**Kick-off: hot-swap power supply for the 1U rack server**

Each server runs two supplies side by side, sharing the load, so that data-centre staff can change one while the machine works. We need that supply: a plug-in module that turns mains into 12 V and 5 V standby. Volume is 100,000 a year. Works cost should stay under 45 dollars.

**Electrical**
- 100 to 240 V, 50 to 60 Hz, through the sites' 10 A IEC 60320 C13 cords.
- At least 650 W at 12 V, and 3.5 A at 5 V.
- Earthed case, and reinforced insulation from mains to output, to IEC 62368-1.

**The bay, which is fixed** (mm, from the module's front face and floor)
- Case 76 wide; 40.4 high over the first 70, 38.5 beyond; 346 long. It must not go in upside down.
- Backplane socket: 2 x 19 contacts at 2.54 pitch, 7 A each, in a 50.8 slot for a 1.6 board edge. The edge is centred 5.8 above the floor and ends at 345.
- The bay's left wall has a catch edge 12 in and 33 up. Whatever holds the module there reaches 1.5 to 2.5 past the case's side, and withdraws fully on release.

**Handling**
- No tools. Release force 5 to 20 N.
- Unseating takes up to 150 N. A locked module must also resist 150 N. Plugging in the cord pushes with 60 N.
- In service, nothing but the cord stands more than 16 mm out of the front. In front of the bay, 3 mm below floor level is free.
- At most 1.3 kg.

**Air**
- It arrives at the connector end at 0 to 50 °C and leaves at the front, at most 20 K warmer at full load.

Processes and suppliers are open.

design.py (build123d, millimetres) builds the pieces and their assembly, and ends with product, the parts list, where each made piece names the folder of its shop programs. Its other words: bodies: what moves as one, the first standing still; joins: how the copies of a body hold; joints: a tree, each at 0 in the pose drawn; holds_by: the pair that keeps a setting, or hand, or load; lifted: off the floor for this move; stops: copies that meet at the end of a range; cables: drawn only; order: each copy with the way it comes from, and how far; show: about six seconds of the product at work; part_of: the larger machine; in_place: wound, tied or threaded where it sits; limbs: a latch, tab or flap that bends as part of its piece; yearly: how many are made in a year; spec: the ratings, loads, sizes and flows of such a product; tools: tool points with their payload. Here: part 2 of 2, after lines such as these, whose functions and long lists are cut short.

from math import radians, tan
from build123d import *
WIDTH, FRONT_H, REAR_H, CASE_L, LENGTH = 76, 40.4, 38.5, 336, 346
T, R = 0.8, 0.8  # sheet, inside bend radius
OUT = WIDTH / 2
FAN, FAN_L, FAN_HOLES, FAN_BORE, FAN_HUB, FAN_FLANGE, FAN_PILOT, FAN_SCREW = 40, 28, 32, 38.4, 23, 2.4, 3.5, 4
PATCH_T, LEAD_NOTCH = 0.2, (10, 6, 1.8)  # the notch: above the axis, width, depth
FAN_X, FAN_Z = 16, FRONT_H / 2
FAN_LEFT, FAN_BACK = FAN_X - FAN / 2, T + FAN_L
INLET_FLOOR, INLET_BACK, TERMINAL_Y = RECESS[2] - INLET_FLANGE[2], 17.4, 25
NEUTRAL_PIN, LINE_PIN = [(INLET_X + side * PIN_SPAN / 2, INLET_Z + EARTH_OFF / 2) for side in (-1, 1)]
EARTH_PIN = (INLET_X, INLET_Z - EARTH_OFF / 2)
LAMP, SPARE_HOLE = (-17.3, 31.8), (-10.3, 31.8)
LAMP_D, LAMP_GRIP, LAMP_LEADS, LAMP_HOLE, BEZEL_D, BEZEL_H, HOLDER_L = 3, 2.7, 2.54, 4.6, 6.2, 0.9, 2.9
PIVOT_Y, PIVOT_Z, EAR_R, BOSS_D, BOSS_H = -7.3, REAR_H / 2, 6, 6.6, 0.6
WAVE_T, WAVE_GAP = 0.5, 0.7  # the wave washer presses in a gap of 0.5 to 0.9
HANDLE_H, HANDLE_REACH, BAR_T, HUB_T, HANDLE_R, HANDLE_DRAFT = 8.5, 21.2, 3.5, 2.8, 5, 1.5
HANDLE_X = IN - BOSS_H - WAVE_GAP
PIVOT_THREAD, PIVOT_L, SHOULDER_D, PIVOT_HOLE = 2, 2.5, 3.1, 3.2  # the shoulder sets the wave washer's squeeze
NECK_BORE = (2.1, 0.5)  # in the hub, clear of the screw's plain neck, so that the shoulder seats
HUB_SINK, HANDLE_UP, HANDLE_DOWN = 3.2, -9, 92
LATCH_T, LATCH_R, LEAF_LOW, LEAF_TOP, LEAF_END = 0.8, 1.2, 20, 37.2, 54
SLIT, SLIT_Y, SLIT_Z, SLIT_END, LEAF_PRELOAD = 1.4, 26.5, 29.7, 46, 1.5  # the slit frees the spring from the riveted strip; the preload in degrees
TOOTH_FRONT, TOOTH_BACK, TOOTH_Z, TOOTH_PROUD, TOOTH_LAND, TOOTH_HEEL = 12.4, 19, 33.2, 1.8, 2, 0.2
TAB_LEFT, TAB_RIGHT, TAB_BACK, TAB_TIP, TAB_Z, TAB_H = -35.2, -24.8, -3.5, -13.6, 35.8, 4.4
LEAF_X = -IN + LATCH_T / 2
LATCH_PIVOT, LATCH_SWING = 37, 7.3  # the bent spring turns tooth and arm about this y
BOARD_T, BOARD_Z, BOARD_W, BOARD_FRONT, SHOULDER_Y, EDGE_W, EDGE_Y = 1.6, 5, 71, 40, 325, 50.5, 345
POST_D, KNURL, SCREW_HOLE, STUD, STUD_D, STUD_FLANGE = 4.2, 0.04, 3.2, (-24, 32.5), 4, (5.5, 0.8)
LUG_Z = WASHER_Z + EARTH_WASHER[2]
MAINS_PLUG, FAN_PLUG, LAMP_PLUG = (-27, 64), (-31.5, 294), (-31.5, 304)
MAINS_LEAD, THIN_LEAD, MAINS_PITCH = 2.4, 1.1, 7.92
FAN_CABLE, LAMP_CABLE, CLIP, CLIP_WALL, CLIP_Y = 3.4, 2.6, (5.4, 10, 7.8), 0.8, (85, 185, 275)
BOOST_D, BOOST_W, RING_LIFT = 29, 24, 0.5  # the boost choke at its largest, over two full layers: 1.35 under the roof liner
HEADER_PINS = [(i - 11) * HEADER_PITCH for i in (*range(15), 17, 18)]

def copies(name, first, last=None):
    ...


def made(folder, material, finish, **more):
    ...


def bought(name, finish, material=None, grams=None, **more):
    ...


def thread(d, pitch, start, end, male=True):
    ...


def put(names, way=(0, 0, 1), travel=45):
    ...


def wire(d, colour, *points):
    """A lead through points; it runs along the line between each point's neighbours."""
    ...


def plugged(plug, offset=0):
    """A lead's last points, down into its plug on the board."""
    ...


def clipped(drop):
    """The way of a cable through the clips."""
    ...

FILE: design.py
def fan_lead(i, colour):
    """From the motor, across the top of the outlet and out through the frame's notch."""
    y, drop = T + LEAD_NOTCH[2] / 2, i * (THIN_LEAD + 0.1)
    out = FAN_Z + LEAD_NOTCH[0] + 1.5 * (THIN_LEAD + 0.1) - drop
    return wire(THIN_LEAD, colour, (FAN_X + 6 - drop, y, FAN_Z + 9), (FAN_X - 1, y, FAN_Z + 16 - drop), (FAN_LEFT + 5, y, out), (FAN_LEFT, y, out), FAN_SLEEVE)


def mains_lead(pin, colour, *points):
    return wire(MAINS_LEAD, colour, (pin[0], TERMINAL_Y - 2, pin[1]), (pin[0], TERMINAL_Y + 3, pin[1]), *points)

STEEL, ENAMEL, FAN_SLEEVE = "galvanised steel DX51D", "#b5652e paint", (FAN_LEFT - 2, 5, FAN_Z + LEAD_NOTCH[0])
FAN_UNIT, INLET_UNIT = "fan 40 x 28 12 V 8 W 22 CFM 350 Pa, ball bearings, four leads in a 600 V sleeve, with plug", "snap-in appliance inlet IEC 60320 C14 250 V 10 A"
WRAPPED = "core wrapped all round, underside too, in three layers of polyester tape: reinforced insulation to the board and to parts that touch it"
BOARD_SCREW, SINK_SCREW = "Board screw, nylon patch", "Sink screw, nylon patch"
HEADER_UNIT, HEADER = "right-angle pin header 2.0, 19 ways", copies("Header pin", len(HEADER_PINS))
MAGNETICS = [*copies("Filter choke", 2), "Boost choke-1", "Bulk capacitor-1", "Resonant choke-1", "Main transformer-1", "Standby transformer-1"]
BOOST_DEVICES, RESONANT_DEVICES = ["Bridge rectifier-1", "Boost diode-1", *copies("Boost transistor", 2)], copies("Resonant transistor", 2)
BUSBARS, RIVET = ["Plus busbar-1", "Ground busbar-1"], bought("countersunk tubular rivet 3.5 x 0.3 x 2.5", "zinc steel", "steel", set=True)

product = {
    "name": "740 W hot-swap server power supply, 1U",
    "yearly": 100000,
    "part_of": "1U rack server",
    "pieces": {
        "Base": made("base", STEEL, "zinc steel"),
        "Front panel": made("front_panel", STEEL, "zinc steel"),
        "Cover": made("cover", STEEL, "zinc steel"),
        "Latch": made("latch", "steel C45", "nickel", flexible=True),
        "Release tab": made("release_tab", "PC-ABS V0", "#7a3c40 plastic"),
        "Handle": made("handle", "zinc", "#dedbd5 paint",
                       threads=[thread(PIVOT_THREAD, 0.4, (side * (HANDLE_X - NECK_BORE[1]), 0, 0), (side * (HANDLE_X - HUB_T), 0, 0), False) for side in (-1, 1)]),
        "Pivot screw, thread lock": made("pivot_screw", "bolt steel 23MnB4", "nickel", threads=[thread(PIVOT_THREAD, 0.4, (0, 0, -T - WAVE_GAP), (0, 0, -T - WAVE_GAP - PIVOT_L))]),
        "Lamp holder": made("lamp_holder", "TPE", "black plastic"),
        "Fan patch": made("fan_patch", "PC V0", "#3c393b plastic", flexible=True),
        "Liner": made("liner", "PC V0", "black plastic", flexible=True),
        "Roof liner": made("roof_liner", "PC V0", "black plastic", flexible=True),
        "Boost heat sink": made("boost_sink", "aluminium 6063-T6", "aluminium"),
        "Resonant heat sink": made("resonant_sink", "aluminium 6063-T6", "aluminium"),
        "Plus busbar": made("plus_busbar", "copper", "tin"),
        "Ground busbar": made("ground_busbar", "copper", "tin"),
        "Main board": made("main_board", "FR4", "green"),
        "Control card": made("control_card", "FR4", "green"),
        "Case screw": bought("countersunk screw M3 x 4, thin head, cross recess, thread lock", "nickel", "steel", threads=[thread(3, 0.5, (0, 0, -0.7), (0, 0, -4))]),
        "Fan screw": bought("thread-forming fan screw 4 x 10, countersunk, cross recess", "nickel", "steel", threads=[thread(FAN_SCREW, -1.4, (0, 0, -T), (0, 0, -10))]),
        BOARD_SCREW: {"bought": "ISO7045 M3x5"},
        SINK_SCREW: {"bought": "ISO7380 M3x8"},
        "Panel rivet": RIVET,
        "Latch rivet": RIVET,
        "Clinch nut": bought("self-clinching nut M3 for 0.8 sheet, knurled shank", "zinc steel", "steel", threads=[thread(3, 0.5, (0, 0, -0.75), (0, 0, 1.5), False)]),
        "Wave washer": {"bought": "DIN137 M3"},
        "Standoff": bought("thin-sheet self-clinching standoff M3 x 5, for sheet from 0.63", "zinc steel", "steel", threads=[thread(3, 0.5, (0, 0, 0), (0, 0, BOARD_Z), False)]),
        "Earth stud": bought("tip-ignition weld stud ISO 13918 PT M4 x 10", "copper", "steel", threads=[thread(STUD_D, 0.7, (0, 0, STUD_FLANGE[1] + 0.6), (0, 0, 10))]),
        "Board bumper": {"bought": "FOOT 8x4"},
        "Cable clip": bought("self-adhesive cable clip, side entry", "white plastic", "PA6 V0"),
        "Toothed washer": bought("toothed lock washer DIN 6797 M4", "zinc steel", "steel"),
        "Earth washer": bought("heavy plain washer DIN 7349 M4, 200 HV", "zinc steel", "steel"),
        "Earth lug": bought("crimp ring terminal M4, 1.5 mm2", "tin", "copper"),
        "Earth nut": {"bought": "ISO4032 M4"},
        "Inlet": bought(INLET_UNIT, "black plastic", "PA6 V0", 7),
        "Inlet pin": bought(INLET_UNIT, "nickel", "brass"),
        "Earth pin": bought(INLET_UNIT, "nickel", "brass"),
        "Status lamp": bought("LED 3", "clear"),  # two leads: green one way, amber the other
        "Fan frame": bought(FAN_UNIT, "black plastic", "PBT-GF30 V0", 30),
        "Fan impeller": bought(FAN_UNIT, "black plastic", "PBT-GF30 V0", 15),
        "Card header": bought(HEADER_UNIT, "black plastic", "PBT-GF30 V0"),
        "Header pin": bought(HEADER_UNIT, "tin", "brass"),
        "Bridge rectifier": bought("bridge rectifier GBU 600 V 25 A, 1.2 K/W, loss 14 W", "black plastic", grams=4),
        "Boost diode": bought("silicon carbide diode TO-220F 650 V 8 A, loss 3 W", "black plastic", grams=2),
        "Boost transistor": bought("MOSFET TO-220F 600 V 120 mOhm, loss 4.5 W", "black plastic", grams=2),
        "Resonant transistor": bought("MOSFET TO-220F 600 V 99 mOhm, fast body diode, loss 2.5 W", "black plastic", grams=2),
        "Filter choke": bought("common-mode ring choke 2 x 3 mH 10 A", ENAMEL, grams=25),
        "Boost choke": bought("ring choke, two stacked Edge 60u powder cores 23.6 x 14.4 x 8.9, 65 turns of 1.0 class F in two layers: 430 uH, 295 uH at 11.5 A, loss 8 W; "
                              f"at most {BOOST_D} across, {BOOST_W} wide and {BOOST_D + RING_LIFT} high with its base", ENAMEL, grams=60),
        "Bulk capacitor": bought("electrolytic capacitor 470 uF 450 V 105 C, 25 x 50, right-angle terminals for lying down", "#2a211e plastic", grams=45),
        "Silicone bed": bought("neutral-cure silicone adhesive, flame-retardant", "white rubber", "silicone"),
        "Resonant choke": bought("ferrite choke PQ20 9 uH 6 A", "#3b3b3e plastic", grams=18),
        "Main transformer": bought(f"ferrite transformer PQ35/23, 16 : 1 + 1 turns, primary 100 uH, reinforced insulation; {WRAPPED}", "#c9a227 plastic", grams=95),
        "Standby transformer": bought(f"ferrite flyback transformer EE19, 5 V 4 A, 11 V and 20 V, reinforced insulation; {WRAPPED}", "#c9a227 plastic", grams=14)},
    "bodies": {"case": ["Base-1"], "handle": ["Handle-1", *copies("Pivot screw, thread lock", 2)], "impeller": ["Fan impeller-1"]},

    "joins": [
        *[[rivet, piece, "stake"] for rivet in copies("Panel rivet", 5) for piece in ("Base-1", "Front panel-1")],
        *[[rivet, piece, "stake"] for rivet in copies("Latch rivet", 2) for piece in ("Base-1", "Latch-1")],
        *[[piece, "Base-1", "press"] for piece in copies("Standoff", 6)], ["Earth stud-1", "Base-1", "weld"],
        ["Clinch nut-1", "Front panel-1", "press"], ["Release tab-1", "Latch-1", "overmould"],
        ["Inlet-1", "Front panel-1", "snap"], ["Lamp holder-1", "Front panel-1", "snap"], ["Status lamp-1", "Lamp holder-1", "press"],
        *[[patch, "Fan frame-1", "glue"] for patch in copies("Fan patch", 2)],
        ["Liner-1", "Base-1", "glue"], ["Roof liner-1", "Cover-1", "glue"], *[[clip, "Liner-1", "glue"] for clip in copies("Cable clip", 3)],
        ["Bulk capacitor-1", "Silicone bed-1", "glue"], *[[part, "Main board-1", "glue"] for part in ("Silicone bed-1", "Boost choke-1", "Resonant choke-1", "Main transformer-1", *copies("Board bumper", 3))],
        *[[part, "Main board-1", "solder"] for part in (*MAGNETICS, *BOOST_DEVICES, *RESONANT_DEVICES, *BUSBARS, *HEADER)],
        *[[pin, "Control card-1", "solder"] for pin in HEADER]],
    "joints": [
        {"name": "handle", "type": "hinge", "on": "case", "moves": "handle", "at": (0, PIVOT_Y, PIVOT_Z), "axis": (1, 0, 0), "range": (HANDLE_UP, HANDLE_DOWN),
         "holds_by": ["Wave washer-1", "Handle-1"], "lifted": True},  # both washers hold it; folded down, it hangs 2 below the floor, outside the bay
        {"name": "fan", "type": "hinge", "on": "case", "moves": "impeller", "at": (FAN_X, T, FAN_Z), "axis": (0, 1, 0)}],
    "limbs": [{"name": "latch", "of": "Latch-1", "box": [(-OUT - 4, TAB_TIP, LEAF_LOW - 1), (TAB_RIGHT, SLIT_Y, FRONT_H)],
               "at": (LEAF_X, LATCH_PIVOT, TOOTH_Z), "axis": (0, 0, 1), "range": (0, LATCH_SWING), "with": ["Release tab-1"]}],
    "stops": [{"joint": "handle", "at": HANDLE_UP, "between": ["Handle-1", "Front panel-1"]},
              {"joint": "handle", "at": HANDLE_DOWN, "between": ["Handle-1", "Inlet-1"]},
              {"joint": "latch", "at": LATCH_SWING, "between": ["latch", "Front panel-1"]}],
    "cables": [
        mains_lead(LINE_PIN, "brown", (-20, 48, 23), *plugged(MAINS_PLUG, -MAINS_PITCH / 2)),
        mains_lead(NEUTRAL_PIN, "blue", (-28, 58, 26), *plugged(MAINS_PLUG, MAINS_PITCH / 2)),
        mains_lead(EARTH_PIN, "green", (STUD[0] + 18, STUD[1], 9), (STUD[0] + 16, STUD[1], LUG_Z + 1.8), (STUD[0] + 11, STUD[1], LUG_Z + 1.8)),
        *[fan_lead(i, colour) for i, colour in enumerate(("black", "red", "yellow", "blue"))],
        wire(FAN_CABLE, "black", FAN_SLEEVE, (FAN_LEFT - 3, FAN_BACK, FAN_SLEEVE[2]), *clipped(LAMP_CABLE + FAN_CABLE / 2), *plugged(FAN_PLUG)),
        wire(LAMP_CABLE, "black", (LAMP[0], HOLDER_L + 3, LAMP[1]), (LAMP[0], FAN_BACK - 8, LAMP[1]), *clipped(LAMP_CABLE / 2), *plugged(LAMP_PLUG))],
    "order": [
        put("Base-1"), put(copies("Standoff", 6), (0, 0, -1), 12), put("Earth stud-1"),
        {"group": "front", "steps": [put("Front panel-1"), put("Clinch nut-1", (0, 0, -1), 5)]},
        put("@front"), put(copies("Panel rivet", 2), (-1, 0, 0), 6), put(copies("Panel rivet", 3, 4), (1, 0, 0), 6), put("Panel rivet-5", (0, 0, -1), 6),
        {"group": "latch", "steps": [put("Latch-1"), put("Release tab-1", (0, -1, 0), 10)]},
        {"put": ["@latch"], "path": [(3.2, 0, 0), (0, 0, 1.2), (6.6, 0, 0), (0, 0, 20)]}, put(copies("Latch rivet", 2), (-1, 0, 0), 6),
        put(["Inlet-1", *copies("Inlet pin", 2), "Earth pin-1"], (0, -1, 0), 42),
        put("Lamp holder-1", (0, -1, 0), 18), put("Status lamp-1", (0, 1, 0), 10),
        put("Earth washer-1"), put("Earth lug-1"), put("Toothed washer-1"), put("Earth nut-1"),
        {"put": ["Fan frame-1", "Fan impeller-1"], "path": [(0, 0, 1), (-0.3, 0, 0), (0, 0, 45)]}, put(copies("Fan screw", 4), (0, -1, 0), 25),
        put("Handle-1", (0, -1, 0), 20), put(copies("Wave washer", 2), (0, 0, -1), 25),
        put("Pivot screw, thread lock-1", (-1, 0, 0), 6), put("Pivot screw, thread lock-2", (1, 0, 0), 6),
        # A film of thermal grease goes under each device
        {"group": "boost", "steps": [put("Boost heat sink-1"), put(BOOST_DEVICES, (-1, 0, 0), 20), put(copies(SINK_SCREW, 4), (-1, 0, 0), 20)]},
        {"group": "resonant", "steps": [put("Resonant heat sink-1"), put(RESONANT_DEVICES, (-1, 0, 0), 20), put(copies(SINK_SCREW, 5, 6), (-1, 0, 0), 20)]},
        {"group": "card", "steps": [put("Control card-1"), put(["Card header-1", *HEADER], (-1, 0, 0), 10)]},
        {"group": "board", "steps": [put("Main board-1"), put("@boost"), put("@resonant"), put(copies(SINK_SCREW, 7, 10), (0, 0, -1), 12),
                                     {"put": ["Silicone bed-1"], "in_place": "poured"}, put(MAGNETICS), put(BUSBARS), put("@card"), put(copies("Board bumper", 3), (0, 0, -1), 6)]},
        {"group": "wrapped", "steps": [put("Liner-1"), put(copies("Cable clip", 3), (0, 0, -1), 8), put("@board", (0, 1, 0), 290)]},
        {"put": ["@wrapped"], "path": [(0, 0, 4.5), (0, 18, 0), (0, 0, 45)]}, put(copies(BOARD_SCREW, 6)),
        {"group": "cover", "steps": [put("Cover-1"), put("Roof liner-1", (0, 0, -1))]}, put("@cover"),
        put(copies("Case screw", 2), travel=6), put(copies("Case screw", 3, 4), (0, 0, -1), 6),
        put("Fan patch-1", travel=5), put("Fan patch-2", (0, 0, -1), 5)],
    "show": [{"light": True, "move": {"fan": 1440}, "seconds": 2, "steady": True}, {"move": {"handle": 90}, "seconds": 1.2}, {"move": {"handle": 0}, "seconds": 1.2},
             {"move": {"latch": LATCH_SWING}, "seconds": 0.8}, {"move": {"latch": 0}, "seconds": 0.8}],
    "spec": {
        "size": (None, None, FRONT_H), "grams": 1100, "volts": 230, "watts": 740, "ambient": 50, "celsius": (0, 50),
        "live": {"Boost heat sink-1": 230, "Resonant heat sink-1": 230},  # the sinks lie on the rectified mains' return
        "mates": [["Inlet-1", "C14"], ["Front panel-1", "fan 40 seat"]],
        "swap": {"pull": (0, -1, 0), "grip": "Handle-1", "release": "latch", "tools": False},
        "amps": {bar: 61.7 for bar in BUSBARS},
        "air": {"in": (0, 1, 0), "watts": 75, "rise": 15, "inlet": 50},
        "loads": [{"on": "Handle-1", "newtons": 150, "way": (0, -1, 0)}, {"on": "Latch-1", "newtons": 150, "way": (0, 1, 0), "at": (-OUT - TOOTH_PROUD / 2, TOOTH_FRONT, TOOTH_Z)},
                  {"on": "Inlet-1", "newtons": 60, "way": (0, 1, 0)}]}}
